Hi, I'd like a trigger-operated toy robot hand grabber in next year's range, for children from six up. You hold the handle, squeeze the trigger, and the hand at the far end shuts on a ball, a block or a rolled-up sock. Let go and it opens by itself, every time. It has to look like a human-shaped robot hand with all its fingers curling, not a claw, and it runs without batteries. We'd make 200,000 a year, at about $1.80 each out of our gate, before packing.

It should pick up things of 100 g, 30 to 60 mm across, at least 300 mm from the palm of the child's own hand. Shutting and gripping should take no more than 70 N on the trigger. Keep it under 150 g, and inside our display carton, which has 500 x 100 x 75 mm of room. Children are rough: it must take a 100 N squeeze with one finger caught, a 70 N pull along its length, a drop from 900 mm, and 10,000 squeezes. Nobody will ever oil it. We sell in Europe and the US, so EN 71-1 and ASTM F963 both apply.

We're a toy maker with our own plastics machines, small presses, printing, ultrasonic welding and a toolroom. The assembly line is people at benches with simple nests, so nothing that needs adjusting or tying by hand. Around us are the usual suppliers for castings, sheet metal, rubber, turned parts, springs and wire goods, plastic profiles, hollow plastic goods, textiles, electronics and fasteners.

---

I start at the grip. 100 g weighs 0.98 N. Pinched between one finger and the thumb at a friction of 0.3, it needs 0.98 / (2 × 0.3) = 1.6 N at the fingertip. That is little. The case that sizes the parts is the rough one: 100 N on the trigger with one finger caught, so that nearly all of it goes down one finger.

The carton and the reach share out the length. Fingers of up to 82.5 mm, a hand of 91.5, 144 of bare arm and 131 of handle make 449 mm. From the back of the grip, where the child's palm lies, to the place where the index meets the thumb is about 340 mm. Four fingers 11 mm wide at a pitch of 16 fit a hand 77 mm across. The 75 mm of carton depth has room for a thumb that stands 52 mm above the hand's seam, with 13 mm of hand behind it.

**Fingers that curl on one pull**

The thumb can stand still if the fingers come to it, which saves a joint and its drive. Each finger then needs three joints to look alive. Separate segments on pins would take three segments and three pins a finger, 24 pieces for the hand, and $1.80 does not pay for fitting them. I mould each finger in one piece of polypropylene, with the two outer joints as living hinges 0.45 mm thick and 7 wide. Index and ring fingers are the same part. The knuckle takes the knocks, so it gets real trunnions, 2.6 mm thick, trapped between the two hand shells.

The hinges lie at the back of the finger and a flat strap runs near the palm side, about 5.5 mm above them. This lever keeps the squeeze low. With the hand shut, the strap passes 9 mm from the knuckle and the pinch lies 46 mm out, so the payload costs 1.6 × 46 / 9 = 8 N more in that strap. The outer notches shut on shoulders at 68 and 50 degrees, which makes the finger a stiff hook. The index then meets the thumb at 33 degrees of knuckle, before the knuckle's own stop at 38. All this takes up about 19 mm of strap. I give the trigger 22.5 mm, so the last 3 mm are for play and stretch, and the squeeze ends in the grip rather than in the handle.

The straps are moulded in PA6, 6.4 × 0.6 mm. With one finger caught and the return spring holding back its 9 N, a strap carries 91 N: 91 / 3.84 = 24 MPa, which nylon stands, as even moist it yields only at about 40. The same force pushes on the web: 91 / (7 × 0.45) = 29 MPa, close to what polypropylene yields at. That is too close, and stays open: the side cheeks asked for below must also take part of this push, as a thicker web would be too stiff for the return spring.

A flat acetal yoke in the palm pulls all four straps. A tree of balance beams would share the load among the fingers, but adds pieces and joints that the price does not allow. So one blocked finger can hold up the others. The yoke must then slide while it is pulled askew: the little finger is 28 mm off the line of pull and the runners are 34.4 mm long, so it would lock only above a friction of 34.4 / (2 × 28) = 0.61. Acetal on ABS runs dry well below that.

**Opening again**

The obvious place for the return spring is the handle, but then it must push the hand open through the long pull. A 1.6 mm steel wire 279 mm long, held only at its ends, buckles at π² × 210,000 × 0.32 / 279² = 8.5 N, less than the 9 N I need, and guides close enough to push through would add friction. So the spring sits in the palm, on the yoke's stem, and the wire only ever pulls. The spring is of 0.7 mm wire, 9 mm outside, with 19 active turns and 0.23 N/mm. It goes in 40 mm compressed, for 9 N at rest, and reaches 14 N at the stop. It is long and soft so that the child fights little extra force.

Just short of rest each strap gets 2.3 N, which on 5.5 mm is 13 N mm at each web. I estimate that a used web needs 11 to straighten. For this the strap has to push, and a thin strap would sag and buckle in the hollow finger. A small keel behind each notch rides on the finger's floor and holds it up.

**The long pull and the arm**

A cord is cheap, but it needs tying, and a 1 mm nylon one at 40 N stretches 40 × 279 / (0.79 × 2,000) = 7 mm, a third of the stroke. The steel wire stretches less than 0.1 mm even at 100 N. It is cut, headed at both ends and zinc plated, so it drops into place with nothing to adjust. It runs 3.9 mm beside the tube's axis, to pass the screw bosses.

I could mould the arm into the handle halves, but their cavities would then be about 300 mm long. An extruded PVC tube, 24.5 × 12 mm with a 1 mm wall, weighs 17 g; a solid bar of that section would weigh 75 and use up half of the mass limit. A screw boss passes through each end, and solvent cement bonds the tube to the ABS shells. If the cement let go, a 70 N pull would press 70 / (2 × 5.4 × 1) = 6.5 MPa on the edges of a hole.

The handle is two ABS halves round a hollow trigger in a slip grade of acetal. The trigger has a slider 40 mm long at each end, running dry in the rails. A pull by the lowest finger alone lies 31 mm off the wire. With an ABS trigger, at a friction of 0.35, it would lose 2 × 0.35 × 31 / 40, about half of itself. At 0.15, the most I allow the acetal, it loses under a quarter, and does not jam.

At 200,000 a year moulds pay for themselves. The hand and handle shells open in a straight pull, with 2 mm walls and 3 degrees of draft outside. The trigger needs one slide from behind, and each finger one long side core from its root. The thumb is bent and hollow, so no straight core leaves it; it is blown in HDPE and snaps into the palm. The spring is coiled to drawing by a spring maker. The thread-forming screws are bought: four of 2.6 × 8 and four of 2 × 6.

**At the bench**

Straps are pushed into the fingers and screwed at the tips. The wire is threaded through trigger, tube and spring, and hooked into the yoke. The back shell lies in a nest and takes the fingers, then the pull with its tube. The palm shell closes over them with three screws. The thumb goes in after that, because its tip overhangs one of them. The handle halves are cemented round tube and trigger, and get one screw. A cemented handle cannot be opened for repair, which suits the price.

**Against the brief**

- Carton: met, at 449 × 85 × 65 mm in 500 × 100 × 75.
- Reach: met, about 340 mm where 300 are asked.
- Mass: about 124 g by estimate, to be weighed.
- Things of 100 g, 30 to 60 mm across: the open hand gives about 100 mm between thumb tip and index tip, and the index closes right onto the thumb. Grip on smooth things is to be tested.
- 70 N to shut and grip: I estimate 36 to 49 N in line with the wire, to be tested. With an ABS trigger the lowest finger alone could need over 100 N, and would miss it. So the trigger is moulded in a slip grade of acetal, which costs more than ABS; its friction in the rails, to be measured, may be 0.15 at most: 49 / (1 − 2 × 0.15 × 31 / 40) = 64 N. The other 6 N are for the drag of the hinge cheeks and notch covers asked for below.
- Hands from six up: the span from the back of the grip to the middle scallop is 58 mm, long for the smallest hands; to be tested.
- Opens by itself: to be tested with the cheeks and notch covers in place, as 13 N mm against 11 leaves only 2 at each web for their drag and all other friction.
- 100 N with one finger caught: not shown, with the webs as the weakest place, at 29 MPa. The cheeks must be drawn to relieve them and the stress worked out again; then it is to be tested.
- 70 N pull and 10,000 squeezes: to be tested.
- 900 mm drop: missed. Without side cheeks I expect the outer hinges to take only about 3 N sideways at a fingertip before they give. A fall onto a fingertip's side, stopped within 30 mm, brings 1.22 × 900 / 30 = 37 N, so both outer hinges need cheeks, with play enough not to rub as the hand opens. Only 5 mm lies between two fingers, and whether cheeks that fit there stand this blow must still be shown.
- A human-shaped hand with all its fingers curling: met, with four fingers that curl to a fixed thumb.
- No batteries, no oil: met in layout; wear of the dry slides belongs to the 10,000 squeezes.
- Nothing to tie or adjust: met, as the wire comes headed to length and the straps have moulded eyes.
- EN 71-1 and ASTM F963: missed, as a hard squeeze would nip a child's skin in the closing notches. Before release the notches must be covered at every angle of the joint, with the strap left free to run, and the shape of such a cover has still to be worked out. Then both standards are to be tested, above all pinching in the notches and sharp edges after the drop.
- $1.80: not costed. Mouldings, bought pieces and bench time must be added up before release. One-piece fingers, the shared index and ring parts, the plain yoke and the extruded arm serve it.

The model below still has open notches and bare hinges. I won't release it before both are changed.

design.py (build123d, millimetres) builds the pieces and their assembly, and ends with product, the parts list, where each made piece names the folder of its shop programs. Its other words: bodies: what moves as one, the first standing still; joins: how the copies of a body hold; joints: a tree, each at 0 in the pose drawn; holds_by: the pair that keeps a setting, or hand, or load; flexible: thin and springy; stops: copies that meet at the end of a range; loops: pins that close a linkage; couples: gears, screws, belts and cables; springs: their two ends; cables: drawn only; order: each copy with the way it comes from, and how far; show: about six seconds of the product at work; stands: false if it is held, hung or bolted down; slings: cloth or cord fast to two bodies; bends: pressed aside as the other moves; limbs: a latch, tab or flap that bends as part of its piece; yearly: how many are made in a year; spec: the ratings, loads, sizes and flows of such a product; aside: pushed off its place meanwhile; tools: tool points with their payload. Part 1 of 2:

FILE: design.py
"""Toy robot hand grabber: a trigger pulls a wire, a yoke and four tendons, and the fingers curl to a fixed thumb.

Pieces are drawn with X toward the handle, Y across the palm toward the thumb and Z out of the palm.
The seam of the hand and of the handle is Z = 0; side 1 is the palm side, side -1 the back.
"""

import math
from functools import cache

from build123d import *


PALM, BACK = 1, -1
AXIS_HEIGHT = 46.7

# Moulded shells
WALL = 2
DRAFT, RIB_DRAFT = 3, 0.6
RIB = 1.1
LIP, LIP_HEIGHT, LIP_PLAY = 0.95, 1, 0.1  # stepped rim

# Thread-forming screws: diameter, length, head diameter, head height
SHELL_SCREW = (2.6, 8, 4.9, 2.2)
TIP_SCREW = (2, 6, 3.8, 1.7)
PILOT, CLEARANCE, RECESS = 2.1, 2.9, 5.3
BOSS, RECESS_BOSS, SEAT_FLOOR = 5.4, 7.6, 1.3

# Hand: x, half width, back depth, back crown, palm height, palm crown, edge radius
HAND_ROWS = [
    (-2, 31.8, 7.2, 0.3, 7.5, 0, 3.5),
    (7, 34.3, 9, 0.6, 7.6, -0.4, 4),
    (15, 35.7, 10, 0.8, 7.9, -1, 4),
    (26, 36.7, 10.3, 0.8, 8.4, -1.3, 4),
    (34, 35.8, 10.4, 0.8, 8.9, -1.2, 4),
    (43, 33, 10.5, 0.8, 10, -0.7, 4),
    (52, 28, 10.5, 0.7, 11.3, 0, 4),
    (56, 24.7, 10.4, 0.6, 11.5, 0.2, 4),
    (61, 19.7, 10, 0.5, 10.3, 0.3, 4),
    (65, 16.4, 9.7, 0.4, 9.8, 0.4, 3.8),
    (71, 14.6, 9.6, 0.4, 9.6, 0.4, 3.6),
    (94, 14.6, 9.6, 0.4, 9.6, 0.4, 3.6),
]
HAND_LENGTH, HAND_EDGE, LOFT_STEP = 91.5, 2.1, 3
BAND_FROM, BAND_TO, BAND_RISE, BAND_RAMP, BAND_PALM_HEIGHT = 6.5, 30.5, 1.9, 3.5, 5.2
DIMPLE_X, DIMPLE, RELIEF, RELIEF_SLOPE = 19, 9.5, 0.6, 35
PANEL = [(32, 30.3), (43, 27.5), (51, 22.7), (57, 15.5)]
PANEL_RIB_X, PANEL_RIB_LENGTH, PANEL_RIB_WIDTH, PANEL_RIB_PITCH = 41, 15.5, 3.6, 8
CUFF_RINGS = [(70.7, 2.4, 0.6), (80.8, 3.4, 0.9), (89.3, 3.2, 1)]  # x, width, rise
STUD_ROWS, STUD_PITCH, STUD = (75.6, 85.1), 4.8, 1.5
STITCH, STITCH_DEPTH = 0.8, 0.45
STITCH_LINES = [  # three points of an arc, number of dots
    (((10.5, -30.6), (19, -31.8), (27.5, -32.1)), 6),
    (((8.5, 11), (21.5, 4.6), (36, 3.8)), 8),
    (((56, -17), (57, 0), (56, 17)), 11),
    (((54, 20), (51.8, 22.3), (49.3, 24.5)), 3),
]
WRIST_LINE = 62.3
FRONT_SCREW_X, FRONT_SCREW_Y, FRONT_SCREW_SEAT = 6.3, 16, 5.1
CUFF_SCREW_X = 73.5

# Thumb and its mound: z, x, y, half length, half width
MOUND_ROWS = [(1, 31, 19.7, 21.5, 15.3), (7, 31, 20, 20.8, 14.6), (10.5, 30.6, 22, 17.9, 12.4), (14.5, 29.7, 23.1, 15.2, 11.1), (19, 29, 23.6, 13.3, 10.3)]
THUMB_ROWS = [
    (19, 29, 23.6, 12, 9.2),
    (25, 27.8, 24.3, 11.4, 9),
    (31, 25.6, 25.2, 10.6, 8.7),
    (35, 23.4, 25.4, 10.1, 8.6),
    (39, 20.2, 23.6, 9.8, 9),
    (43, 17.2, 20.4, 9, 9),
    (47, 15.2, 18, 7.4, 7.3),
    (50, 14.5, 17.2, 5.2, 5.1),
    (51.5, 14.3, 17, 3, 2.9),
]
THUMB_TOP, THUMB_WALL, MOUND_BLEND = 52.2, 1.1, 4
THUMB_NECK, THUMB_NECK_LENGTH, THUMB_BEAD, THUMB_LEAD, THUMB_SPOUT = (10.4, 7.5), 13, 0.6, 3.5, 11
THUMB_SEAT, THUMB_LEAN = Vector(*THUMB_ROWS[0][1:3], THUMB_ROWS[0][0]), Vector(-0.4, -0.15, 1)
THUMB_AXIS = Plane(THUMB_SEAT + Vector(-2.5, -1.2, 0), x_dir=(THUMB_LEAN.Y, -THUMB_LEAN.X, 0), z_dir=THUMB_LEAN)

# Fingers: y, then the lengths from the palm's front to the middle hinge, on to the tip hinge, and on to the end
FINGERS = {"index": (24, 27, 24.5, 26.5), "middle": (8, 29, 27, 26.5), "ring": (-8, 27, 24.5, 26.5), "little": (-24, 21, 21, 23.5)}
FINGER_KINDS = {"index": "Index and ring", "middle": "Middle", "ring": "Index and ring", "little": "Little"}
FINGER_WIDTH, FINGER_BACK, FINGER_TOP, FINGER_RADIUS, FINGER_EDGE, FINGER_DRAFT = 11, -6, 3.5, 3, 0.6, 1.5
WEB, WEB_LAND, WEB_ROOT, WEB_WIDTH, NOTCH_GAP, NOTCH_MOUTH = 0.45, 1.5, 1, 7, 3.6, 13  # living hinges
KNUCKLE_RANGE, MIDDLE_RANGE, TIP_RANGE, ROOF_END = 38, 68, 50, 1.1
SHOULDER_Z = -0.8  # the walls of a notch meet on two shoulders at this height, so that the shut finger is a stiff hook
PIN_X, PIN_Z, PIN, PIN_LENGTH, PIN_PLAY = 2.7, -4.4, 2.6, 1.3, 0.1  # the knuckle's two trunnions
HEEL, HEEL_SLOPE, ROOF_FROM, ROOF_BEVEL = PIN_Z - FINGER_BACK, 24, -7.3, 30
FLOOR, CEILING, TUNNEL_WIDTH, TUNNEL_RADIUS, CORE_DRAFT = -5, 1.9, 8.2, 1.1, 0.55  # the tunnel at the palm's front
TIP_SCREW_FROM_END, TIP_RECESS = 10, 4.1
TIP_PILOT, TIP_BOSS, TIP_WALL = 1.6, 4, 2
NAIL_X, NAIL_LENGTH, NAIL_WIDTH, NAIL_RADIUS, NAIL_RISE = 7.5, 12, 7, 2.5, 0.4
DOT_X, DOT_PITCH, DOT, DOT_DEPTH, PIP = 4.4, 2.3, 1.2, 0.25, 2
WINDOW_PLAY, WINDOW_WIDTH, WINDOW_TOP = 0.15, 7.2, 6

# Tendons: moulded straps
STRAP, STRAP_WIDTH = 0.6, 6.4
STRAP_TOP, TONGUE_END, TONGUE_WIDTH, TONGUE_THICKNESS, TONGUE_HOLE = 1, 3, 6, 1.5, 2.2
KEEL_X, KEEL_LENGTH, KEEL = 7, 2.6, 1.2
EYE_X, EYE_LENGTH, EYE_THICKNESS, EYE_HOLE, EYE_POST = 12, 7, 2.2, 3.4, 3.2
STRAP_RIBS, EYE_PLAY = (-24, -9.6, 9.6, 24), 0.15

# Tube
TUBE_WIDTH, TUBE_DEPTH, TUBE_RADIUS, TUBE_WALL = 24.5, 12, 4.5, 1
TUBE_FROM, TUBE_LENGTH, TUBE_HOLE = 66, 194, 5.8
FLUTES, FLUTE_WIDTH, FLUTE_DEPTH = (-4.6, 4.6), 2, 0.4
TUBE_PLAY, TUBE_CRUSH, BEARER_Y = 0.05, 0.04, 6.2
TUBE_SEAT = TUBE_DEPTH / 2 + TUBE_PLAY
CUFF_SADDLES, NECK_SADDLES = (67, 86), (12, 22.5)

# Pull wire, yoke and return spring
STROKE = 22.5
WIRE, WIRE_Y = 1.6, 3.9
WIRE_GUIDE = 2.4
FRONT_HEAD, REAR_HEAD, HEAD_HEIGHT = 3, 4, 0.7
YOKE_FROM, YOKE_TO, YOKE_WIDTH, YOKE_THICKNESS = 9.5, 19, 54, 1.8
YOKE_UNDER = STRAP_TOP + EYE_PLAY
RUNNER_FROM, RUNNER_TO, RUNNER, RUNNER_FOOT = 5.5, 40, 1.6, -3.5
RAIL_Y, RAIL, TOP_RAIL_Y, GUSSET, GUSSET_PITCH, SLIDE_PLAY = 13.4, 1.3, 10.3, 3.5, 8, 0.25
STEM, STEM_LENGTH, COLLAR, WIRE_GROOVE, HEAD_LIP, HEAD_LEAD = 6.6, 18, 2, 1.8, 2, 0.5
SPRING_WIRE, SPRING_OUTER, SPRING_COILS, SPRING_FREE = 0.7, 9, 19, 83
SPRING_WALL_X, SPRING_WALL, SPRING_WALL_TOP, SPRING_PLAY, CRADLE = 64, 1.4, 6, 0.4, 20
SPRING_FROM = YOKE_TO + COLLAR
SPRING_FITTED = SPRING_WALL_X - SPRING_FROM

# Handle, from the mouth of its neck: x, y, corner radius
HANDLE_X, HANDLE_DEPTH, HANDLE_EDGE, HANDLE_TOP = 235.5, 8.2, 2.3, 34.3
RAIL_TOP, RAIL_BOTTOM = 24.7, -36.7
HANDLE_OUTLINE = [
    (18, 14.2, 0), (18, -14.2, 0), (31.5, -14.2, 1.5), (45.8, -AXIS_HEIGHT, 3.2), (128.5, -AXIS_HEIGHT, 7), (133.3, -31, 26),
    (111.8, 11, 25), (113.5, 24, 8), (122, 28.2, 4), (124.2, HANDLE_TOP, 3.2), (47.8, HANDLE_TOP, 4), (37.5, 14.2, 1.5),
]
WINDOW_FRONT, WINDOW_REAR = 45.5, 102.2
HANDLE_WINDOW = [(WINDOW_FRONT, 11, 3), (WINDOW_FRONT, -15, 3), (55.5, RAIL_BOTTOM, 2), (WINDOW_REAR, RAIL_BOTTOM, 4), (WINDOW_REAR, RAIL_TOP, 4), (53.2, RAIL_TOP, 3)]
NECK_LENGTH, NECK_WIDTH, NECK_DEPTH, NECK_RADIUS, NECK_EDGE, NECK_SCREW_X = 28, 29.4, 9.3, 3.4, 0.8, 6.5
NECK_BANDS = [(6.5, 4, 0.45), (24, 4, 0.45)]
NECK_PANELS, NECK_PANEL_X, NECK_PANEL_LENGTH = [(0, 6), (5.4, 2.8), (-5.4, 2.8)], 16, 10.5
VENT_Y, VENT_PITCH, VENT_LENGTH, LINE = 9.3, 2.3, 3.2, 1.6
PLATE = [(29.5, 11.3, 1), (29.5, -5.5, 4), (42.3, -5.5, 1), (42.3, 11.3, 1)]
RAIL_PLATE = [(57, 31.5, 0), (57, 27.6, 0), (80, 27.6, 0), (83, 29.9, 0), (105, 29.9, 0), (105, 31.5, 0)]
PIPES = [[(29.5, -10.2), (34.2, -10.2), (48.6, -42.6), (83.5, -42.6)], [(41.3, -7.5), (41.3, -15.3), (51.3, -35.7)], [(57, -40.3), (83.5, -40.3)], [(42.3, 13.3), (49.6, 27)]]
RINGS = [(53.6, 29.4, 4.2), (108.7, 28.4, 6), (53.4, -39.5, 3.6)]
TICKS_X, TICKS_Y, TICK_LENGTH = 88, -41.7, 4.4
GRIP_PANEL = [(109.7, -0.5, 1.2), (109.7, -43.7, 1.2), (126, -43.7, 4), (129.6, -31.4, 22), (114, -0.5, 1.2)]
GRIP_RIBS, GRIP_RIB_Y, GRIP_PITCH, GRIP_RIB = 8, -22.2, 5.3, 3.8

# Trigger, from the middle of its rear face; its front runs from a horn to the middle scallop: x, y, corner radius
TRIGGER_X, TRIGGER_Y, TRIGGER_DEPTH, TRIGGER_WALL, TRIGGER_EDGE, TRIGGER_DRAFT = 77.5, (RAIL_TOP + RAIL_BOTTOM) / 2, 12, 1.6, 0.7, 0.7
TRIGGER_HALF = (RAIL_TOP - RAIL_BOTTOM) / 2 - 0.4
TRIGGER_FRONT = [(-21, 28.2, 0), (-13.1, 25.4, 7.5), (-13.1, 16.6, 6), (-18.7, 9.6, 2.4), (-14.6, 3.2, 9)]
TRIGGER_HEEL = 1.5
SLIDER_FROM, SLIDER_LENGTH, SLIDER_THICKNESS, LAND, REST_PLAY, STOP_LENGTH = 51, 40, 2.6, 0.6, 0.6, 10
SLIDER_TO = SLIDER_FROM + SLIDER_LENGTH
HEAD_SEAT, WIRE_HOLE, HORN_CORE = -14.6, 3.2, -14.5

WIRE_RUN = HANDLE_X + TRIGGER_X + HEAD_SEAT - YOKE_TO


def tan(degrees):
    return math.tan(math.radians(degrees))


def blend(rows, at):
    """The row at a station, on curves that pass through the rows and never overshoot them."""
    steps = [b[0] - a[0] for a, b in zip(rows, rows[1:])]
    rates = [[(v - u) / h for u, v in zip(a, b)] for a, b, h in zip(rows, rows[1:], steps)]
    slopes = [rates[0], *([2 * p * q / (p + q) if p * q > 0 else 0 for p, q in zip(a, b)] for a, b in zip(rates, rates[1:])), rates[-1]]
    k = max(sum(row[0] <= at for row in rows[:-1]) - 1, 0)
    h, t = steps[k], (at - rows[k][0]) / steps[k]
    return [(1 + 2 * t) * (1 - t) ** 2 * a + t * (1 - t) ** 2 * h * p + t * t * (3 - 2 * t) * b + t * t * (t - 1) * h * q
            for a, b, p, q in zip(rows[k], rows[k + 1], slopes[k], slopes[k + 1])]


def stations(start, end, step=LOFT_STEP):
    count = round((end - start) / step)
    return [start + (end - start) * k / count for k in range(count + 1)]


def outline(corners, inset=0):
    """A polygon with a radius at each corner, drawn in by inset."""
    with BuildSketch() as shape:
        Polygon(*[corner[:2] for corner in corners], align=None)
        for x, y, radius in corners:
            if radius:
                fillet(shape.vertices().sort_by_distance((x, y, 0))[0], radius)
        if inset:
            offset(amount=-inset, kind=Kind.INTERSECTION)
    face = shape.face()
    return face if face.normal_at().Z > 0 else -face


def across(points, width=120):
    """A side profile of (x, z) points, drawn out across Y."""
    with BuildPart() as prism:
        with BuildSketch(Plane.XZ):
            Polygon(*points, align=None)
        extrude(amount=width / 2, both=True)
    return prism.part


def drafted(plan, side, height, angle):
    """Level plan shapes drawn out toward one side, with walls that lean in by angle."""
    solids = []
    for face in plan.faces():
        with BuildPart() as part:
            extrude(face, amount=height, dir=(0, 0, side))
            draft(part.faces().sort_by(Axis.Z)[1:-1], Plane(origin=face.center(), z_dir=(0, 0, side)), angle)
        solids.append(part.part)
    return solids


def rib(x0, x1, y0, y1, tip, root, draft=RIB_DRAFT):
    """A rib of these sizes at its tip, which thickens toward its root."""
    grow = 2 * abs(root - tip) * tan(draft)
    with BuildPart() as part:
        for z, more in ((tip, 0), (root, grow)):
            with BuildSketch(Plane.XY.offset(z)), Locations(((x0 + x1) / 2, (y0 + y1) / 2)):
                Rectangle(abs(x1 - x0) + more, abs(y1 - y0) + more)
        loft(ruled=True)
    return part.part


def post(x, y, diameter, tip, root, draft=RIB_DRAFT):
    """A boss or a core pin of this diameter at its tip, which thickens toward its root."""
    plane, height = Plane((x, y, tip), z_dir=(0, 0, root - tip)), abs(root - tip)
    if draft:
        return Solid.make_cone(diameter / 2, diameter / 2 + height * tan(draft), height, plane)
    return Solid.make_cylinder(diameter / 2, height, plane)


def screw_recess(x, y, seat, side):
    return post(x, y, RECESS, side * seat, side * 14, 1).fuse(post(x, y, CLEARANCE, side * (seat - SEAT_FLOOR), side * (seat + 1), 0))


def pilot_hole(x, y, mouth, bottom):
    """The cored hole for a shell screw, with a lead-in; it has the pilot's size halfway down the screw."""
    way = math.copysign(1, mouth - bottom)
    narrow = PILOT - (2 * abs(mouth - bottom) - SHELL_SCREW[1]) * tan(RIB_DRAFT)
    return post(x, y, narrow, bottom, mouth + way).fuse(post(x, y, PILOT - 0.2, mouth - way * 0.5, mouth + way * 0.1, 45))


def arch(x, half, height, radius, side, crown=0.0, foot=0.0):
    """A shell's section at x: drafted sides, round shoulders and a crowned or hollow face. It starts at foot past the seam."""
    def point(y, z):
        return Vector(x, y, side * z)

    corner, middle = point(half - height * tan(DRAFT), height), point(0, height + 2 * crown)
    right = [point(half + foot * tan(DRAFT), -foot), point(half - (height - radius) * tan(DRAFT), height - radius), corner, corner + (middle - corner).normalized() * radius]
    left = [Vector(p.X, -p.Y, p.Z) for p in right]
    round_weights = [1, math.sqrt(0.5), 1]
    return Wire([
        Edge.make_line(right[0], right[1]), Edge.make_bezier(*right[1:], weights=round_weights), Edge.make_bezier(right[3], middle, left[3]),
        Edge.make_bezier(*left[:0:-1], weights=round_weights), Edge.make_line(left[1], left[0]), Edge.make_line(left[0], right[0]),
    ])


def hoop(x, width, rise, half, height, radius, side, crown=0.0):
    """A raised ring with sloping flanks round the cuff or the neck."""
    steps = ((-width / 2, -0.3), (-width / 4, rise), (width / 4, rise), (width / 2, -0.3))
    return Solid.make_loft([arch(x + dx, half + grow, height + grow, radius + grow, side, crown) for dx, grow in steps], ruled=True)


def tube_opening(x0, x1, play=TUBE_PLAY):
    with BuildPart() as opening:
        with BuildSketch(Plane.YZ.offset(x0)):
            RectangleRounded(TUBE_WIDTH + 2 * play, TUBE_DEPTH + 2 * play, TUBE_RADIUS + play)
        extrude(amount=x1 - x0)
    return opening.part


def saddle(x, side, half, root):
    """A crush rib that follows the tube's flanks and face"""
    return rib(x, x + RIB, -half, half, side * (LIP_HEIGHT + 0.3), root) - tube_opening(x - 1, x + RIB + 1, -TUBE_CRUSH)


def rod(x, z, diameter, half):
    """A round bar across Y."""
    return Solid.make_cylinder(diameter / 2, 2 * half, Plane((x, -half, z), z_dir=(0, 1, 0)))


def wire_guide(x, side):
    """Half of the wire's guide: a round-bottomed notch, open toward the other shell."""
    with BuildPart() as guide:
        with BuildSketch(Plane.YZ.offset(x)), Locations((WIRE_Y, -side * WIRE_GUIDE)):
            SlotOverall(3 * WIRE_GUIDE, WIRE_GUIDE, rotation=90)
        extrude(amount=3, both=True)
    return guide.part


# ---- Hand


def hand_half_width(x, grow):
    slope = blend(HAND_ROWS, x + 0.5)[1] - blend(HAND_ROWS, x - 0.5)[1]
    return blend(HAND_ROWS, x)[1] + grow * math.hypot(1, slope)


@cache
def hand_loft(side, grow=0.0, foot=0.0, start=HAND_ROWS[0][0], end=HAND_ROWS[-1][0], height=None):
    """One half of the hand, grown outward by grow."""
    sections = []
    for x in stations(start, end):
        row = blend(HAND_ROWS, x)
        high, crown = row[4:6] if side == PALM else row[2:4]
        sizes = (height, 2.5, side, 0) if height else (high + grow, row[6] + grow, side, crown)
        sections.append(arch(x, hand_half_width(x, grow), *sizes, foot))
    return Solid.make_loft(sections)


def between(x0, x1, side, ramp=0):
    """The room between two drafted cross faces; with a ramp, the front face slopes back above the shoulder."""
    lean, shoulder, top, foot = tan(DRAFT), 8.5, 14, -8
    front = [(x0 + shoulder * lean, side * shoulder), (x0 + top * lean + ramp * 1.3, side * top)] if ramp else [(x0 + top * lean, side * top)]
    return across([(x0 + foot * lean, side * foot), *front, (x1 - top * lean, side * top), (x1 - foot * lean, side * foot)])


def band(side, inset=0.0, foot=0.0):
    """The raised band behind the knuckles. It wraps the back, and ends on the palm's flanks."""
    height = BAND_PALM_HEIGHT - inset if side == PALM else None
    with BuildPart() as part:
        add(hand_loft(side, BAND_RISE - inset, foot, BAND_FROM - 3, BAND_TO + 3, height))
        add(between(BAND_FROM + inset, BAND_TO - inset, side, BAND_RAMP * (side == BACK)), mode=Mode.INTERSECT)
    return part.part


def oval(z, x, y, a, b):
    return Wire(Edge.make_ellipse(max(a, b + 0.01), b, Plane((x, y, z))))


def mound(inset=0.0):
    top = MOUND_ROWS[-1][0] - inset
    rows = [blend(MOUND_ROWS, z) for z in stations(MOUND_ROWS[0][0] + inset, top)]
    return Solid.make_loft([oval(z, x, y, a - 1.15 * inset, b - inset) for z, x, y, a, b in rows])


@cache
def hand_form(side, inset, foot):
    """All that lies deeper than inset under the skin of one shell."""
    with BuildPart() as form:
        add(hand_loft(side, -inset, foot))
        add(between(inset, HAND_LENGTH - inset, side), mode=Mode.INTERSECT)
        add(band(side, inset, foot))
        if side == PALM:
            add(mound(inset))
    return form.part


def hand_rim(inset):
    """The hand's plan at the seam, drawn in by inset."""
    with BuildSketch() as plan:
        for start, end, grow in ((0, HAND_LENGTH, 0), (BAND_FROM, BAND_TO, BAND_RISE)):
            flank = [(x, hand_half_width(x, grow - inset)) for x in stations(start + inset, end - inset)]
            with BuildLine():
                upper = Spline(*flank)
                lower = Spline(*[(x, -y) for x, y in flank])
                Line(upper @ 0, lower @ 0)
                Line(upper @ 1, lower @ 1)
            make_face()
        fillet(plan.vertices().group_by(Axis.X)[0], HAND_EDGE - inset)
    return plan.sketch


def on_skin(skin, side, x, y, sunk):
    """The point at this depth under the face of a shell."""
    hits = skin.find_intersection_points(Axis((x, y, 0), (0, 0, side)))
    return Vector(x, y, side * (max(side * point.Z for point, _ in hits) - sunk))


def relief(cutters, floor):
    """What the cutters take above a floor that follows the skin."""
    with BuildPart() as part:
        add(cutters)
        add(floor, mode=Mode.SUBTRACT)
    return part.part


def back_panel():
    """The cutter for the sunk panel on the back of the hand, which leaves four ribs standing."""
    depth, reach = blend(HAND_ROWS, PANEL_RIB_X)[2], 1.5
    with BuildPart() as panel:
        for way in (-1, 1):
            grow = way * reach * tan(RELIEF_SLOPE)
            flank = [(x + grow * (2 * k / (len(PANEL) - 1) - 1), y + grow) for k, (x, y) in enumerate(PANEL)]
            with BuildSketch(Plane.XY.offset(-depth - way * reach)):
                with BuildLine():
                    upper = Spline(*flank)
                    lower = Spline(*[(x, -y) for x, y in flank])
                    Line(upper @ 0, lower @ 0)
                    Line(upper @ 1, lower @ 1)
                make_face()
        loft(ruled=True)
        with BuildSketch(Plane.XY.offset(0.5 - depth), mode=Mode.PRIVATE) as ribs, Locations((PANEL_RIB_X, 0)), GridLocations(0, PANEL_RIB_PITCH, 1, 4):
            SlotOverall(PANEL_RIB_LENGTH + 1.2, PANEL_RIB_WIDTH + 1.2)
        add(drafted(ribs.sketch, BACK, reach + 1, RELIEF_SLOPE), mode=Mode.SUBTRACT)
    return panel.part


@cache
def hand_skin(side):
    """The outside of one hand shell as a solid, with its ornaments and screw recesses."""
    cuff = blend(HAND_ROWS, HAND_LENGTH)
    with BuildPart() as skin:
        add(hand_loft(side))
        add(between(0, HAND_LENGTH, side), mode=Mode.INTERSECT)
        if side == PALM:
            add(mound())
            fillet(skin.edges(Select.NEW), MOUND_BLEND)
            fillet(skin.faces().sort_by(Axis.Z)[-1].edges(), 0.8)
        fillet([edge for edge in skin.faces().sort_by(Axis.X)[0].edges() if abs(edge.center().Z) > 0.1], HAND_EDGE)
        add(band(side))
        for x, width, rise in CUFF_RINGS:
            add(hoop(x, width, rise, cuff[1], cuff[2], cuff[6], side, cuff[3]))
        studs = [(x, k * STUD_PITCH) for x in STUD_ROWS for k in range(-2, 3)]
        with Locations(*[on_skin(hand_loft(side), side, x, y, STUD / 2) for x, y in studs if side == BACK or math.hypot(x - CUFF_SCREW_X, y) > RECESS / 2 + STUD]):
            Sphere(STUD, rotation=(0, 90, 90 * side))
        for x in STUD_ROWS:  # on the flanks a stud can stand only on the seam
            add([Solid.make_sphere(STUD, Plane((x, way * (cuff[1] - STUD / 2), 0), x_dir=(0, -way, 0), z_dir=(0, 0, side)), 0, 90) for way in (1, -1)])
        if side == PALM:
            dots = [Edge.make_three_point_arc(*arc) @ (k / (count - 1)) for arc, count in STITCH_LINES for k in range(count)]
            with Locations(*[on_skin(skin.part, side, p.X, p.Y, STITCH_DEPTH - STITCH) for p in dots]):
                Sphere(STITCH, mode=Mode.SUBTRACT)
            crease = on_skin(hand_loft(side), side, WRIST_LINE, 0, RELIEF)
            add(across([(crease.X, crease.Z), (crease.X + 2, crease.Z + 2), (crease.X - 2, crease.Z + 2)]), mode=Mode.SUBTRACT)
            for y in (FRONT_SCREW_Y, -FRONT_SCREW_Y):
                add(screw_recess(FRONT_SCREW_X, y, FRONT_SCREW_SEAT, side), mode=Mode.SUBTRACT)
            add(screw_recess(CUFF_SCREW_X, 0, TUBE_SEAT + SEAT_FLOOR, side), mode=Mode.SUBTRACT)
        else:
            floor = blend(HAND_ROWS, DIMPLE_X)[2] + BAND_RISE - 1
            dimples = [post(DIMPLE_X, y, DIMPLE - 2, -floor, -floor - 3, RELIEF_SLOPE) for y, *_ in FINGERS.values()]
            add(relief(dimples, hand_loft(side, BAND_RISE - RELIEF, 1, BAND_FROM, BAND_TO)), mode=Mode.SUBTRACT)
            add(relief(back_panel(), hand_loft(side, -RELIEF, 1)), mode=Mode.SUBTRACT)
    return skin.part


def knuckle_seat():
    """The room for one finger's heel, its trunnions and the keel of its tendon. The heel lies on the sill, which stops the knuckle bending back"""
    heel_half, pin_half = FINGER_WIDTH / 2 + WINDOW_PLAY, FINGER_WIDTH / 2 + PIN_LENGTH + PIN_PLAY
    seat = PIN / 2 + PIN_PLAY
    with BuildPart() as room:
        add(rib(-3, PIN_X + HEEL + PIN_PLAY, -heel_half, heel_half, FINGER_BACK - PIN_PLAY / 2, 2))
        add(rib(PIN_X - seat, PIN_X + seat, -pin_half, pin_half, PIN_Z - seat, 2))
        add(rib(PIN_X, RUNNER_FROM + 1, -1.5 * KEEL, 1.5 * KEEL, FINGER_BACK + 0.3, 2))
    return room.part


def palm_fittings():
    """Keepers for the trunnions, rails over the yoke, a rib over the spring whose tongue shuts the wire into its slot, screw bosses and the tube's seat"""
    root, front_seat = 14, FRONT_SCREW_SEAT - SEAT_FLOOR
    leg, wall_back = FINGER_WIDTH / 2 + 2 * WINDOW_PLAY, SPRING_WALL_X + SPRING_WALL
    with BuildPart() as ribs:
        for way in (1, -1):
            for y, *_ in FINGERS.values():
                add(rib(PIN_X - PIN / 2 + 0.1, PIN_X + PIN / 2 - 0.4, y + way * leg, y + way * (leg + 1), PIN_Z + PIN / 2 + PIN_PLAY, root))
            add(post(FRONT_SCREW_X, way * FRONT_SCREW_Y, RECESS_BOSS, front_seat, root))
            add(rib(0, FRONT_SCREW_X, way * FRONT_SCREW_Y - BOSS / 2, way * FRONT_SCREW_Y + BOSS / 2, front_seat, root))
            add(rib(EYE_X, RUNNER_TO + STROKE - 3, way * (TOP_RAIL_Y - RIB / 2), way * (TOP_RAIL_Y + RIB / 2), YOKE_UNDER + YOKE_THICKNESS + SLIDE_PLAY, root))
        add(rib(SPRING_WALL_X - CRADLE, wall_back - RIB / 2, WIRE_Y - RIB / 2, WIRE_Y + RIB / 2, SPRING_OUTER / 2 + SPRING_PLAY, root))
        add(rib(wall_back - RIB, wall_back, WIRE_Y - WIRE / 2, WIRE_Y + WIRE / 2, WIRE / 2 + SLIDE_PLAY, root))
        add(post(CUFF_SCREW_X, 0, RECESS_BOSS, TUBE_SEAT, root))
    return ribs.part


def back_fittings():
    """The knuckle bar, whose back stops the yoke; braced rails for the yoke, ribs under the tendons' eyes, the spring's wall and cradle, and screw bosses"""
    root, under_eye, rail_top = -14, STRAP_TOP - EYE_THICKNESS - EYE_PLAY, YOKE_UNDER - 0.05
    bar_half, spring_side = FINGERS["index"][0] + FINGER_WIDTH / 2 + PIN_LENGTH + 2, SPRING_OUTER / 2 + SPRING_PLAY
    wall_from, wall_to = WIRE_Y - spring_side - RIB - 0.3, max(STRAP_RIBS[:-1]) + RIB
    with BuildPart() as ribs:
        add(rib(0, RUNNER_FROM - 0.03, -bar_half, bar_half, -LIP_HEIGHT - 0.3, root))
        for way in (1, -1):
            add(post(FRONT_SCREW_X, way * FRONT_SCREW_Y, BOSS - 0.4, FRONT_SCREW_SEAT - SEAT_FLOOR, root))
            add(rib(FRONT_SCREW_X, RUNNER_TO + STROKE - 1, way * RAIL_Y, way * (RAIL_Y + RAIL), rail_top, root))
            for x in range(EYE_X + 2, RUNNER_TO + 16, GUSSET_PITCH):
                add(rib(x, x + RIB, way * (RAIL_Y + RAIL / 2), way * (RAIL_Y + RAIL + GUSSET), rail_top - 1, root))
        for y in STRAP_RIBS:
            end = SPRING_WALL_X + 0.5 if wall_from < y < wall_to else EYE_X + STROKE + EYE_LENGTH / 2
            add(rib(EYE_X - EYE_LENGTH / 2, end, y - RIB / 2, y + RIB / 2, under_eye, root))
        add(rib(SPRING_WALL_X - CRADLE, SPRING_WALL_X + 0.5, WIRE_Y - spring_side - RIB, WIRE_Y - spring_side, under_eye, root))
        add(rib(SPRING_WALL_X - CRADLE, SPRING_WALL_X + 0.5, WIRE_Y - RIB / 2, WIRE_Y + RIB / 2, -spring_side, root))
        add(rib(SPRING_WALL_X + 0.08, SPRING_WALL_X + SPRING_WALL, wall_from, wall_to, SPRING_WALL_TOP, root))
        add(rib(SPRING_WALL_X - 1, SPRING_WALL_X + 3, WIRE_Y - WIRE_GUIDE / 2, WIRE_Y + WIRE_GUIDE / 2, -WIRE_GUIDE / 2, SPRING_WALL_TOP + 1), mode=Mode.SUBTRACT)
        add(across([(SPRING_WALL_X - 0.5, SPRING_WALL_TOP - 2), (SPRING_WALL_X + 1, SPRING_WALL_TOP + 1), (SPRING_WALL_X - 0.5, SPRING_WALL_TOP + 1)]), mode=Mode.SUBTRACT)
        add(post(CUFF_SCREW_X, 0, BOSS, TUBE_SEAT, root))
    return ribs.part


def hand_fittings(side):
    """All that stands inside one hand shell, with the bearers and saddles of the tube"""
    with BuildPart() as ribs:
        add(palm_fittings() if side == PALM else back_fittings())
        for way in (1, -1):
            add(rib(TUBE_FROM + 0.5, HAND_LENGTH - 1, way * BEARER_Y, way * (BEARER_Y + RIB), side * TUBE_SEAT, side * 14))
        add([saddle(x, side, 16, side * 14) for x in CUFF_SADDLES])
        add(hand_form(side, WALL / 2, 7), mode=Mode.INTERSECT)
    return ribs.part


def finger_window(y):
    """The palm's window for one finger: wide for the heel, whose cheeks stop on its lintel, and narrow above for the tendon."""
    slope = math.radians(HEEL_SLOPE + KNUCKLE_RANGE)
    lintel = (HEEL + PIN_X * math.sin(slope) + PIN_Z * math.cos(slope)) / (math.cos(slope) + tan(DRAFT) * math.sin(slope))
    half = FINGER_WIDTH / 2 + WINDOW_PLAY
    return rib(-3, WALL + 0.8, y - half, y + half, lintel, -2).fuse(rib(-3, FRONT_SCREW_X, y - WINDOW_WIDTH / 2, y + WINDOW_WIDTH / 2, WINDOW_TOP, -2, 1))


def cuff_mouth():
    return tube_opening(HAND_LENGTH - WALL - 0.8, HAND_LENGTH + 2)


def thumb_socket():
    z, x, y = THUMB_ROWS[0][:3]
    return Solid.extrude(Face(oval(z - WALL - 0.5, x, y, THUMB_NECK[0] + 0.05, THUMB_NECK[1] + 0.05)), (0, 0, WALL + 1))


def make_palm_shell():
    with BuildPart() as shell:
        add(hand_skin(PALM))
        extrude(hand_rim(WALL - LIP), amount=LIP_HEIGHT, dir=(0, 0, -1))
        add(hand_form(PALM, WALL, 2), mode=Mode.SUBTRACT)
        add([cuff_mouth(), *[finger_window(y) for y, *_ in FINGERS.values()]], mode=Mode.SUBTRACT)
        add(hand_fittings(PALM))
        for y in (FRONT_SCREW_Y, -FRONT_SCREW_Y):
            add(screw_recess(FRONT_SCREW_X, y, FRONT_SCREW_SEAT, PALM), mode=Mode.SUBTRACT)
        add(screw_recess(CUFF_SCREW_X, 0, TUBE_SEAT + SEAT_FLOOR, PALM), mode=Mode.SUBTRACT)
        add(thumb_socket(), mode=Mode.SUBTRACT)
    return shell.part


def make_back_shell():
    with BuildPart() as shell:
        add(hand_skin(BACK))
        add(hand_form(BACK, WALL, 2), mode=Mode.SUBTRACT)
        extrude(hand_rim(WALL - LIP - LIP_PLAY), amount=LIP_HEIGHT + 0.2, dir=(0, 0, -1), mode=Mode.SUBTRACT)
        add(cuff_mouth(), mode=Mode.SUBTRACT)
        add(hand_fittings(BACK))
        with Locations(*[(0, y, 0) for y, *_ in FINGERS.values()]):
            add(knuckle_seat(), mode=Mode.SUBTRACT)
        for y in (FRONT_SCREW_Y, -FRONT_SCREW_Y):
            add(pilot_hole(FRONT_SCREW_X, y, FRONT_SCREW_SEAT - SEAT_FLOOR, -7), mode=Mode.SUBTRACT)
        add(pilot_hole(CUFF_SCREW_X, 0, TUBE_SEAT, -8), mode=Mode.SUBTRACT)
    return shell.part


def thumb_form(inset=0.0):
    """The thumb with its oval snap neck and the spout that it is blown through, in the frame of its leaning axis."""
    top, (a, b) = THUMB_TOP - THUMB_SEAT.Z, THUMB_NECK
    sections = []
    for k in range(12):
        rise = (THUMB_ROWS[-1][0] - THUMB_SEAT.Z) * math.sin(math.radians(7.5 * k)) / math.sin(math.radians(82.5))
        z, x, y, long, wide = blend(THUMB_ROWS, THUMB_SEAT.Z + rise)
        dome = (rise / top) ** 6
        sections.append(oval(z + inset * ((k == 0) - 0.9 * dome), x, y, long - inset * (1.05 - 0.6 * dome), wide - inset * (1.05 - 0.6 * dome)))
    collar = [(inset + 0.5, 0), (-WALL, 0), (-WALL - 0.4, THUMB_BEAD), (-WALL - 1, THUMB_BEAD), (-WALL - THUMB_LEAD + inset / 3, -THUMB_BEAD / 2)]
    neck = [oval(THUMB_SEAT.Z + z, THUMB_SEAT.X, THUMB_SEAT.Y, a + grow - inset, b + grow - inset) for z, grow in collar]
    for depth in (THUMB_NECK_LENGTH - 1 - inset / 3, 3 * THUMB_NECK_LENGTH + inset):
        neck.append(Wire(Edge.make_circle(THUMB_SPOUT / 2 - inset, Plane(THUMB_AXIS.offset(-depth).origin, x_dir=(1, 0, -THUMB_LEAN.X), z_dir=THUMB_LEAN))))
    with BuildPart() as form:
        add(THUMB_AXIS.to_local_coords(Solid.make_loft([*sections, Vertex(*THUMB_ROWS[-1][1:3], THUMB_TOP - inset)])))
        add(THUMB_AXIS.to_local_coords(Solid.make_loft(neck, ruled=True)))
    return form.part


def make_thumb():
    with BuildPart() as thumb:
        add(thumb_form())
        add(thumb_form(THUMB_WALL), mode=Mode.SUBTRACT)
        split(bisect_by=Plane.XY.offset(-THUMB_NECK_LENGTH))
    return thumb.part


# ---- Fingers and tendons: each has its origin on the palm's front, and reaches toward -X


def hinges(finger):
    """Where the middle hinge and the tip hinge lie along X."""
    _, first, second, _ = FINGERS[finger]
    return -first, -first - second


def tip_screw_x(finger):
    return TIP_SCREW_FROM_END - sum(FINGERS[finger][1:])


def narrowing(x):
    """How far each side of the tunnel has drawn in at x."""
    return -x * tan(CORE_DRAFT)


def hinge_z(x):
    return FLOOR + narrowing(x) - WEB / 2


def notch(x, shuts_at):
    """The cutter for a notch: a shallow relief under the web, walls whose shoulders meet at that angle, and blunt roof ends for the tendon to bend over."""
    under, relief_run = hinge_z(x) + WEB / 2 - WEB_ROOT, 0.8
    shoulder = (SHOULDER_Z - hinge_z(x)) * tan(shuts_at / 2)
    half = [(NOTCH_GAP / 2 + relief_run, FINGER_BACK - 1), (NOTCH_GAP / 2 + relief_run, FINGER_BACK), (NOTCH_GAP / 2, under), (NOTCH_GAP / 2, PIN_Z),
            (shoulder, SHOULDER_Z), (NOTCH_MOUTH / 2 - ROOF_END, STRAP_TOP + 0.2), (NOTCH_MOUTH / 2, FINGER_TOP), (NOTCH_MOUTH / 2, FINGER_TOP + 1)]
    return across([*[(x + dx, z) for dx, z in half], *[(x - dx, z) for dx, z in half[::-1]]])


def heel_profile():
    """What is cut from a finger's root: the heel is round about the knuckle, and its cheeks slope up to the bevel of the roof."""
    touch = (PIN_X + HEEL * math.sin(math.radians(HEEL_SLOPE)), PIN_Z + HEEL * math.cos(math.radians(HEEL_SLOPE)))
    knee_z = (touch[1] + (touch[0] - ROOF_FROM - FINGER_TOP * tan(ROOF_BEVEL)) * tan(HEEL_SLOPE)) / (1 - tan(ROOF_BEVEL) * tan(HEEL_SLOPE))
    bevel = [(ROOF_FROM + (FINGER_TOP - z) * tan(ROOF_BEVEL), z) for z in (knee_z, FINGER_TOP + 1)]
    with BuildPart() as cutter:
        with BuildSketch(Plane.XZ):
            with BuildLine():
                ThreePointArc((PIN_X, FINGER_BACK), (PIN_X + HEEL, PIN_Z), touch)
                Polyline(touch, *bevel, (10, FINGER_TOP + 1), (10, FINGER_BACK - 1), (PIN_X, FINGER_BACK - 1), (PIN_X, FINGER_BACK))
            make_face()
        extrude(amount=FINGER_WIDTH, both=True)
    return cutter.part


def finger_skin(finger):
    """Three segments and the two webs between them, with the trunnions, the nail and the rows of dots."""
    length, half, nose = sum(FINGERS[finger][1:]), FINGER_WIDTH / 2, FINGER_RADIUS + 0.4
    middle, tip = hinges(finger)
    with BuildPart() as skin:
        with BuildSketch(Plane.XY.offset(PIN_Z)) as plan:
            add(outline([(6, -half, 0), (6, half, 0), (-length, half, nose), (-length, -half, nose)]))
        extrude(amount=FINGER_TOP - PIN_Z, taper=FINGER_DRAFT)
        extrude(plan.sketch, amount=FINGER_BACK - PIN_Z)
        for face, radius in ((-1, FINGER_RADIUS), (0, FINGER_EDGE)):
            fillet(skin.faces().sort_by(Axis.Z)[face].edges().sort_by(Axis.X)[:-1], radius)
        add([heel_profile(), notch(middle, MIDDLE_RANGE), notch(tip, TIP_RANGE)], mode=Mode.SUBTRACT)
        for x in (middle, tip):
            half_web = [(NOTCH_GAP / 2, PIN_Z), (NOTCH_GAP / 2, hinge_z(x) + WEB / 2 - WEB_ROOT), (WEB_LAND / 2, hinge_z(x) - WEB / 2)]
            add(across([*[(x + dx, z) for dx, z in half_web], *[(x - dx, z) for dx, z in half_web[::-1]]], WEB_WIDTH))
        add(rod(PIN_X, PIN_Z, PIN, half + PIN_LENGTH))
        chamfer([edge for k in (0, -1) for edge in skin.faces().sort_by(Axis.Y)[k].edges()], 0.2)
        with BuildSketch(Plane.XY.offset(FINGER_BACK), mode=Mode.PRIVATE) as raised:
            with Locations((NAIL_X - length, 0)):
                RectangleRounded(NAIL_LENGTH, NAIL_WIDTH, NAIL_RADIUS)
        add(drafted(raised.sketch, BACK, NAIL_RISE, RELIEF_SLOPE))
        add(post((middle + tip) / 2, 0, PIP, FINGER_BACK - NAIL_RISE, FINGER_BACK, RELIEF_SLOPE))
        rows = [-DOT_X, middle + DOT_X, middle - DOT_X, tip + DOT_X, tip - DOT_X]
        add([post(x, k * DOT_PITCH, DOT, FINGER_BACK + DOT_DEPTH, FINGER_BACK - 0.1, RELIEF_SLOPE) for x in rows for k in (-1, 0, 1)], mode=Mode.SUBTRACT)
    return skin.part


def taper_core(x0, x1, width, z0, z1, radius):
    """A side core from x0 to x1 along X, which would have these sizes at the palm's front."""
    with BuildPart() as core:
        for x in (x0, x1):
            less = narrowing(x)
            half = width / 2 - less
            with BuildSketch(Plane.YZ.offset(x)):
                add(outline([(-half, z0 + less, 0), (half, z0 + less, 0), (half, z1 - less, radius - less), (-half, z1 - less, radius - less)]))
        loft(ruled=True)
    return core.part


def tip_boss(finger):
    """The boss for the tip screw. It runs on as a rib to the end of the tunnel, so that the side core can draw"""
    x, end, half = tip_screw_x(finger), -sum(FINGERS[finger][1:]), TIP_BOSS / 2
    wide, seat = half + narrowing(end - x), STRAP_TOP - TONGUE_THICKNESS - narrowing(x - TONGUE_END)
    with BuildPart() as boss:
        with BuildSketch(Plane.XY.offset(FINGER_BACK)):
            add(outline([(end, -wide, 0), (x + half, -half, half - 0.2), (x + half, half, half - 0.2), (end, wide, 0)]))
        extrude(amount=-FINGER_BACK)
        add(across([(end, seat + narrowing(end)), (0, seat), (0, FINGER_BACK), (end, FINGER_BACK)]), mode=Mode.INTERSECT)
    return boss.part


def finger_core(finger, reach=8):
    """The tunnel through all three segments, which is open under the heel for the tendon's keel"""
    with BuildPart() as core:
        add(taper_core(TIP_WALL - sum(FINGERS[finger][1:]), reach, TUNNEL_WIDTH, FLOOR, CEILING, TUNNEL_RADIUS))
        add(taper_core(PIN_X, reach, TUNNEL_WIDTH, FINGER_BACK - 1, PIN_Z + 1, TUNNEL_RADIUS))
        add(tip_boss(finger), mode=Mode.SUBTRACT)
    return core.part


def tip_pin(finger, reach=FINGER_TOP + 1):
    """The recess for the tip screw's head, and its pilot hole with a lead-in."""
    x, seat = tip_screw_x(finger), STRAP_TOP - TONGUE_THICKNESS
    return post(x, 0, TIP_RECESS, STRAP_TOP - 0.3, reach).fuse(post(x, 0, TIP_PILOT, STRAP_TOP - TIP_SCREW[1] - 0.5, STRAP_TOP, 0),
                                                               post(x, 0, TIP_PILOT - 0.2, seat - 0.4, seat + 0.1, 45))


def make_finger(finger):
    with BuildPart() as part:
        add(finger_skin(finger))
        add([finger_core(finger), tip_pin(finger)], mode=Mode.SUBTRACT)
    return part.part


def tendon_holes(finger):
    """The hole for the tip screw, and the eye; each has a lead-in."""
    holes = ((tip_screw_x(finger), TONGUE_HOLE), (EYE_X, EYE_HOLE))
    return [post(x, 0, size, STRAP_TOP - EYE_THICKNESS, STRAP_TOP + 1, 0).fuse(post(x, 0, size - 0.2, STRAP_TOP - 0.3, STRAP_TOP + 0.1, 45)) for x, size in holes]


def make_tendon(finger):
    """A strap with an eye at its rear, and at its front a tongue that butts on the tunnel's end and is screwed down on the tip's boss.
    A keel behind each notch rides on the tunnel's floor, so that the strap can push the finger open as well"""
    x, under = tip_screw_x(finger), STRAP_TOP - STRAP
    nose, rear = TIP_WALL + 0.1 - sum(FINGERS[finger][1:]), EYE_X + EYE_LENGTH / 2
    tongue_under, eye_under, half, narrow = STRAP_TOP - TONGUE_THICKNESS, STRAP_TOP - EYE_THICKNESS, STRAP_WIDTH / 2, TONGUE_WIDTH / 2
    with BuildPart() as tendon:
        add(across([(nose, STRAP_TOP), (nose, under), (x - TONGUE_END, tongue_under), (x + TONGUE_END, tongue_under), (x + 2 * TONGUE_END, under),
                    (rear - EYE_LENGTH - 1.5, under), (rear - EYE_LENGTH, eye_under), (rear - 0.9, eye_under), (rear, eye_under + 0.9), (rear, STRAP_TOP)]))
        with BuildSketch():
            flank = [(nose, narrow, 1), (x + TONGUE_END, narrow, 0), (x + 2 * TONGUE_END, half, 0), (rear, half, 1)]
            add(outline([*flank, *[(at, -y, radius) for at, y, radius in flank[::-1]]]))
        extrude(amount=EYE_THICKNESS, both=True, mode=Mode.INTERSECT)
        for hinge in hinges(finger):
            add(rib(hinge + KEEL_X - KEEL_LENGTH / 2, hinge + KEEL_X + KEEL_LENGTH / 2, -KEEL / 2, KEEL / 2, FLOOR + narrowing(hinge) + 0.2, under))
        add(tendon_holes(finger), mode=Mode.SUBTRACT)
    return tendon.part


# ---- Tube and pull


def tube_section(inset=0.0):
    """The tube's outside, or its bore: a flat round-edged section with two flutes in each face."""
    half, high, radius = TUBE_WIDTH / 2 - inset, TUBE_DEPTH / 2 - inset, TUBE_RADIUS - inset
    flutes = [(y + dy * FLUTE_WIDTH / 2, high - FLUTE_DEPTH * (dy == 0), 0) for y in FLUTES for dy in (-1, 0, 1)]
    top = [(-half, high, radius), *flutes, (half, high, radius)]
    return outline([*top, *[(-y, -z, r) for y, z, r in top]])


TUBE_HOLES = (CUFF_SCREW_X - TUBE_FROM, HANDLE_X + NECK_SCREW_X - TUBE_FROM)


def make_tube():
    with BuildPart() as tube:
        with BuildSketch(Plane.YZ):
            add(tube_section())
            add(tube_section(TUBE_WALL), mode=Mode.SUBTRACT)
        extrude(amount=TUBE_LENGTH)
        with Locations(*[(x, 0, 0) for x in TUBE_HOLES]):
            Hole(TUBE_HOLE / 2)
    return tube.part


def make_pull_wire():
    """Straight, with a cold-formed head at each end; the small one passes through the trigger"""
    with BuildPart() as wire:
        for x, diameter, length in ((0, WIRE, WIRE_RUN), (0, FRONT_HEAD, -HEAD_HEIGHT), (WIRE_RUN, REAR_HEAD, HEAD_HEIGHT)):
            with BuildSketch(Plane.YZ.offset(x)):
                Circle(diameter / 2)
            extrude(amount=length)
    return wire.part


def head_pocket():
    """The wire's head drops through a window in the yoke, and is drawn back under two lips; the core reaches under them.
    Their ramps lead the head home again after the fingers have been pushed shut"""
    half, lip = FRONT_HEAD / 2 + 0.15, YOKE_TO - HEAD_LIP
    under, roof = YOKE_UNDER - 0.2, FRONT_HEAD / 2 + 0.1
    profile = [(lip - 0.5, under), (YOKE_TO, under), (YOKE_TO, roof), (lip + HEAD_LIP / 2, roof), (lip, roof + HEAD_LEAD), (lip - 0.3, roof + HEAD_LEAD)]
    return across(profile, 2 * half).moved(Pos(0, WIRE_Y, 0))


def wire_groove():
    """The wire lies in a groove along collar and stem, where the spring shuts it in."""
    lip, half = YOKE_TO - HEAD_LIP, FRONT_HEAD / 2 + 0.15
    window = rib(lip - HEAD_HEIGHT - 1, lip, WIRE_Y - half, WIRE_Y + half, YOKE_UNDER, SPRING_OUTER, 3)
    return window.fuse(rib(lip - 0.5, SPRING_FROM + STEM_LENGTH + 1, WIRE_Y - WIRE_GROOVE / 2, WIRE_Y + WIRE_GROOVE / 2, -WIRE_GROOVE / 2, SPRING_OUTER))


def make_yoke():
    """A plate with a post for each tendon's eye, two long runners, a grooved stem, and a collar between the wire's head and the spring"""
    half, runner_out, slot = YOKE_WIDTH / 2, RAIL_Y - SLIDE_PLAY, SPRING_OUTER / 2 + SPRING_PLAY
    flank = [(YOKE_FROM, half, 2), (YOKE_TO, half, 2), (YOKE_TO + 7, RAIL_Y + RAIL + 2, 6), (RUNNER_TO, RAIL_Y + RAIL / 2, 0)]
    with BuildPart() as yoke:
        with BuildSketch(Plane.XY.offset(YOKE_UNDER)):
            add(outline([*flank, *[(x, -y, radius) for x, y, radius in flank[::-1]]]))
            add(outline([(SPRING_FROM - 0.1, WIRE_Y + slot, 0), (RUNNER_TO + 1, WIRE_Y + slot, 0), (RUNNER_TO + 1, -WIRE_Y - slot, 0), (SPRING_FROM + 6, -WIRE_Y - slot, 3), (SPRING_FROM - 0.1, WIRE_Y - slot, 0)]), mode=Mode.SUBTRACT)
        extrude(amount=YOKE_THICKNESS)
        for way in (1, -1):
            add(rib(RUNNER_FROM + 0.05, RUNNER_TO - 0.1, way * (runner_out - RUNNER), way * (runner_out - 0.05), RUNNER_FOOT, YOKE_UNDER))
        chamfer(yoke.edges().filter_by(Axis.Y).group_by(Axis.Z)[0], 0.8)
        for y, *_ in FINGERS.values():
            tip = STRAP_TOP - EYE_THICKNESS
            add([post(EYE_X, y, EYE_POST, tip + 0.4, YOKE_UNDER, 0), post(EYE_X, y, EYE_POST - 0.8, tip, tip + 0.4, 45)])
        with BuildSketch(Plane.XY), Locations((0, WIRE_Y)):
            end, lean = SPRING_FROM + STEM_LENGTH, 0.05
            Polygon((YOKE_TO, 0), (YOKE_TO, FRONT_HEAD / 2 + 0.2), (YOKE_TO + lean, SPRING_OUTER / 2), (SPRING_FROM - lean, SPRING_OUTER / 2), (SPRING_FROM, STEM / 2), (end - 1.5, STEM / 2), (end, STEM / 2 - 1), (end, 0), align=None)
        revolve(axis=Axis((0, WIRE_Y, 0), (1, 0, 0)))
        add(rib(YOKE_TO, SPRING_FROM - 0.1, WIRE_Y - SPRING_OUTER / 2, WIRE_Y + SPRING_OUTER / 2, 0, YOKE_UNDER, 0))
        add([wire_groove(), head_pocket()], mode=Mode.SUBTRACT)
    return yoke.part


def make_return_spring():
    with BuildPart() as spring:
        with BuildSketch():
            Circle(SPRING_OUTER / 2)
            Circle(SPRING_OUTER / 2 - SPRING_WIRE, mode=Mode.SUBTRACT)
        extrude(amount=SPRING_FITTED)
    return spring.part


# ---- Handle and trigger


def neck_form(side, inset):
    half, lean = NECK_WIDTH / 2 - inset, tan(DRAFT)
    with BuildPart() as neck:
        extrude(Face(arch(-1, half, NECK_DEPTH - inset, NECK_RADIUS - inset, side)), amount=NECK_LENGTH + 2, dir=(1, 0, 0))
        add(between(inset, NECK_LENGTH - inset, side), mode=Mode.INTERSECT)
    return neck.part


@cache
def handle_form(side, inset=0.0):
    """The frame and the neck of one handle half, or all that lies deeper than inset under them."""
    depth = HANDLE_DEPTH - inset
    with BuildPart() as form:
        add(drafted(outline(HANDLE_OUTLINE, inset), side, depth, DRAFT))
        add(drafted(outline(HANDLE_WINDOW, -inset), side, depth, -DRAFT), mode=Mode.SUBTRACT)
        face = form.faces().sort_by(Axis.Z)[-1 if side == PALM else 0]
        fillet([edge for edge in face.edges() if edge.center().X > HANDLE_OUTLINE[0][0] + inset + 1], HANDLE_EDGE - inset)
        add(neck_form(side, inset))
    return form.part

def handle_rim(inset):
    with BuildSketch() as plan:
        add(outline(HANDLE_OUTLINE, inset))
        add(outline(HANDLE_WINDOW, -inset), mode=Mode.SUBTRACT)
        with Locations((NECK_LENGTH / 2, 0)):
            Rectangle(NECK_LENGTH - 2 * inset, NECK_WIDTH - 2 * inset)
    return plan.sketch


def pipe_outline(points):
    """A narrow strip along a line of points."""
    ways = [(Vector(b) - Vector(a)).normalized() for a, b in zip(points, points[1:])]
    mitres = [(a + b) / (1 + a.dot(b)) * (LINE / 2) for a, b in zip([ways[0], *ways], [*ways, ways[-1]])]
    left, right = ([(x - way * m.Y, y + way * m.X, 0) for (x, y), m in zip(points, mitres)] for way in (1, -1))
    return outline(left + right[::-1])


def ring(x, y, diameter, z, side):
    """A raised ring on a face at z."""
    slope = RELIEF * tan(RELIEF_SLOPE)
    outer, inner = diameter / 2, diameter / 2 - LINE + 0.3
    with BuildPart() as part:
        with BuildSketch(Plane.XZ):
            Polygon((inner, 0), (outer, 0), (outer - slope, side * RELIEF), (inner + slope, side * RELIEF), align=None)
        revolve(axis=Axis.Z)
    return part.part.moved(Pos(x, y, z))


@cache
def handle_skin(side):
    """The outside of one handle half as a solid, with its plates, pipes, rings, vents and ribbed grip."""
    face, neck_face = Plane.XY.offset(side * HANDLE_DEPTH), Plane.XY.offset(side * NECK_DEPTH)
    with BuildPart() as skin:
        add(handle_form(side))
        fillet([edge for edge in skin.faces().sort_by(Axis.X)[0].edges() if abs(edge.center().Z) > 0.1], NECK_EDGE)
        for x, width, rise in NECK_BANDS:
            add(hoop(x, width, rise, NECK_WIDTH / 2, NECK_DEPTH, NECK_RADIUS, side))
        with BuildSketch(face, mode=Mode.PRIVATE) as plates:
            add([outline(PLATE), outline(RAIL_PLATE), *[pipe_outline(pipe) for pipe in PIPES]])
            with Locations((TICKS_X, TICKS_Y)), GridLocations(VENT_PITCH, 0, 3, 1):
                Rectangle(LINE, TICK_LENGTH)
        add(drafted(plates.sketch, side, RELIEF, RELIEF_SLOPE))
        add([ring(x, y, diameter, side * HANDLE_DEPTH, side) for x, y, diameter in RINGS])
        with BuildSketch(face, mode=Mode.PRIVATE) as panel:
            add(outline(GRIP_PANEL))
        add(drafted(panel.sketch, -side, RELIEF, RELIEF_SLOPE), mode=Mode.SUBTRACT)
        with BuildPart(mode=Mode.PRIVATE) as grip:
            with BuildSketch(Plane.YZ.offset(WINDOW_REAR)), Locations((GRIP_RIB_Y, side * (HANDLE_DEPTH - RELIEF))), GridLocations(GRIP_PITCH, 0, GRIP_RIBS, 1):
                Ellipse(GRIP_RIB / 2, RELIEF + 0.3)
            extrude(amount=40)
            with BuildSketch(face):
                add(outline(GRIP_PANEL, 0.9))
            extrude(amount=2, both=True, mode=Mode.INTERSECT)
        add(grip.part)
        with BuildSketch(neck_face, mode=Mode.PRIVATE) as vents:
            for y, width in NECK_PANELS:
                with Locations((NECK_PANEL_X, y)):
                    RectangleRounded(NECK_PANEL_LENGTH, width, 0.8)
            with Locations((NECK_PANEL_X, 0)), GridLocations(VENT_PITCH, 2 * VENT_Y, 5, 2):
                Rectangle(LINE, VENT_LENGTH)
        add(drafted(vents.sketch, side, RELIEF, RELIEF_SLOPE))
        if side == BACK:
            add(screw_recess(NECK_SCREW_X, 0, TUBE_SEAT + SEAT_FLOOR, side), mode=Mode.SUBTRACT)
        else:
            add(post(NECK_SCREW_X, 0, RECESS, NECK_DEPTH + RELIEF + 0.3, NECK_DEPTH - 0.1, RELIEF_SLOPE))
            add(post(NECK_SCREW_X, 0, RECESS - 2, NECK_DEPTH + 0.2, NECK_DEPTH + 2, RELIEF_SLOPE), mode=Mode.SUBTRACT)
    return skin.part


def slider_tracks():
    """For the upper and the lower rail: the window's edge, the inside of the outer wall, and the way outward."""
    return (RAIL_TOP, HANDLE_TOP - WALL, 1), (RAIL_BOTTOM, WALL - AXIS_HEIGHT, -1)


def handle_openings(side):
    """The mouth for the tube, the wire's guide, and the two slots in which the trigger's sliders run."""
    x0, x1, depth = SLIDER_FROM - REST_PLAY - 0.5, WINDOW_REAR + WALL + 0.6, SLIDER_THICKNESS / 2 + SLIDE_PLAY
    slots = [rib(x0, x1, edge - way * 1.5, edge + way * (WALL + 0.6), side * depth, -side * 2, 0) for edge, _, way in slider_tracks()]
    return [tube_opening(-2, WALL + 0.8), wire_guide(WINDOW_FRONT - 1, side), *slots]


def handle_fittings(side):
    """Tube bearers and saddles, and the screw boss, inside one handle half"""
    root, tube_end = side * (NECK_DEPTH - WALL + 0.3), TUBE_FROM + TUBE_LENGTH - HANDLE_X
    with BuildPart() as ribs:
        for way in (1, -1):
            add(rib(1.5, tube_end + 2, way * BEARER_Y, way * (BEARER_Y + RIB), side * TUBE_SEAT, root))
        add([saddle(x, side, NECK_WIDTH / 2 - WALL + 0.3, root) for x in NECK_SADDLES])
        add(post(NECK_SCREW_X, 0, RECESS_BOSS if side == BACK else BOSS, -TUBE_SEAT, root))
    return ribs.part


def trigger_guides():
    """In the back half, a land on each outer wall guides a slider clear of the seam, and ribs stop it at both ends"""
    root, front, rear = WALL - HANDLE_DEPTH - 0.3, SLIDER_FROM - REST_PLAY, SLIDER_TO + STROKE + 0.02
    with BuildPart() as ribs:
        for _, wall, way in slider_tracks():
            add(rib(front - STOP_LENGTH, rear, wall - way * LAND, wall + way * LIP, LIP_HEIGHT, root))
            y0, y1 = wall - way * (LAND + 1.6), wall - way * (LAND + 1.6 + RAIL)
            add([rib(front - STOP_LENGTH, front, y0, y1, LIP_HEIGHT, root), rib(rear, rear + STOP_LENGTH, y0, y1, LIP_HEIGHT, root)])
        extrude(handle_rim(WALL - LIP / 2), amount=HANDLE_DEPTH, both=True, mode=Mode.INTERSECT)
    return ribs.part


def make_handle_front():
    with BuildPart() as half:
        add(handle_skin(PALM))
        add(handle_form(PALM, WALL), mode=Mode.SUBTRACT)
        extrude(handle_rim(WALL - LIP - LIP_PLAY), amount=LIP_HEIGHT + 0.2, dir=(0, 0, 1), mode=Mode.SUBTRACT)
        add(handle_openings(PALM), mode=Mode.SUBTRACT)
        add(handle_fittings(PALM))
        add(pilot_hole(NECK_SCREW_X, 0, -TUBE_SEAT, NECK_DEPTH - WALL), mode=Mode.SUBTRACT)
    return half.part


def make_handle_back():
    with BuildPart() as half:
        add(handle_skin(BACK))
        add(handle_form(BACK, WALL), mode=Mode.SUBTRACT)
        with BuildSketch():
            add(handle_rim(WALL - LIP))
            add(handle_rim(WALL), mode=Mode.SUBTRACT)
            Rectangle(2 * NECK_SCREW_X, NECK_WIDTH - 2 * WALL, mode=Mode.SUBTRACT)
        extrude(amount=LIP_HEIGHT)
        add(handle_openings(BACK), mode=Mode.SUBTRACT)
        add([handle_fittings(BACK), trigger_guides()])
        add(screw_recess(NECK_SCREW_X, 0, TUBE_SEAT + SEAT_FLOOR, BACK), mode=Mode.SUBTRACT)
    return half.part
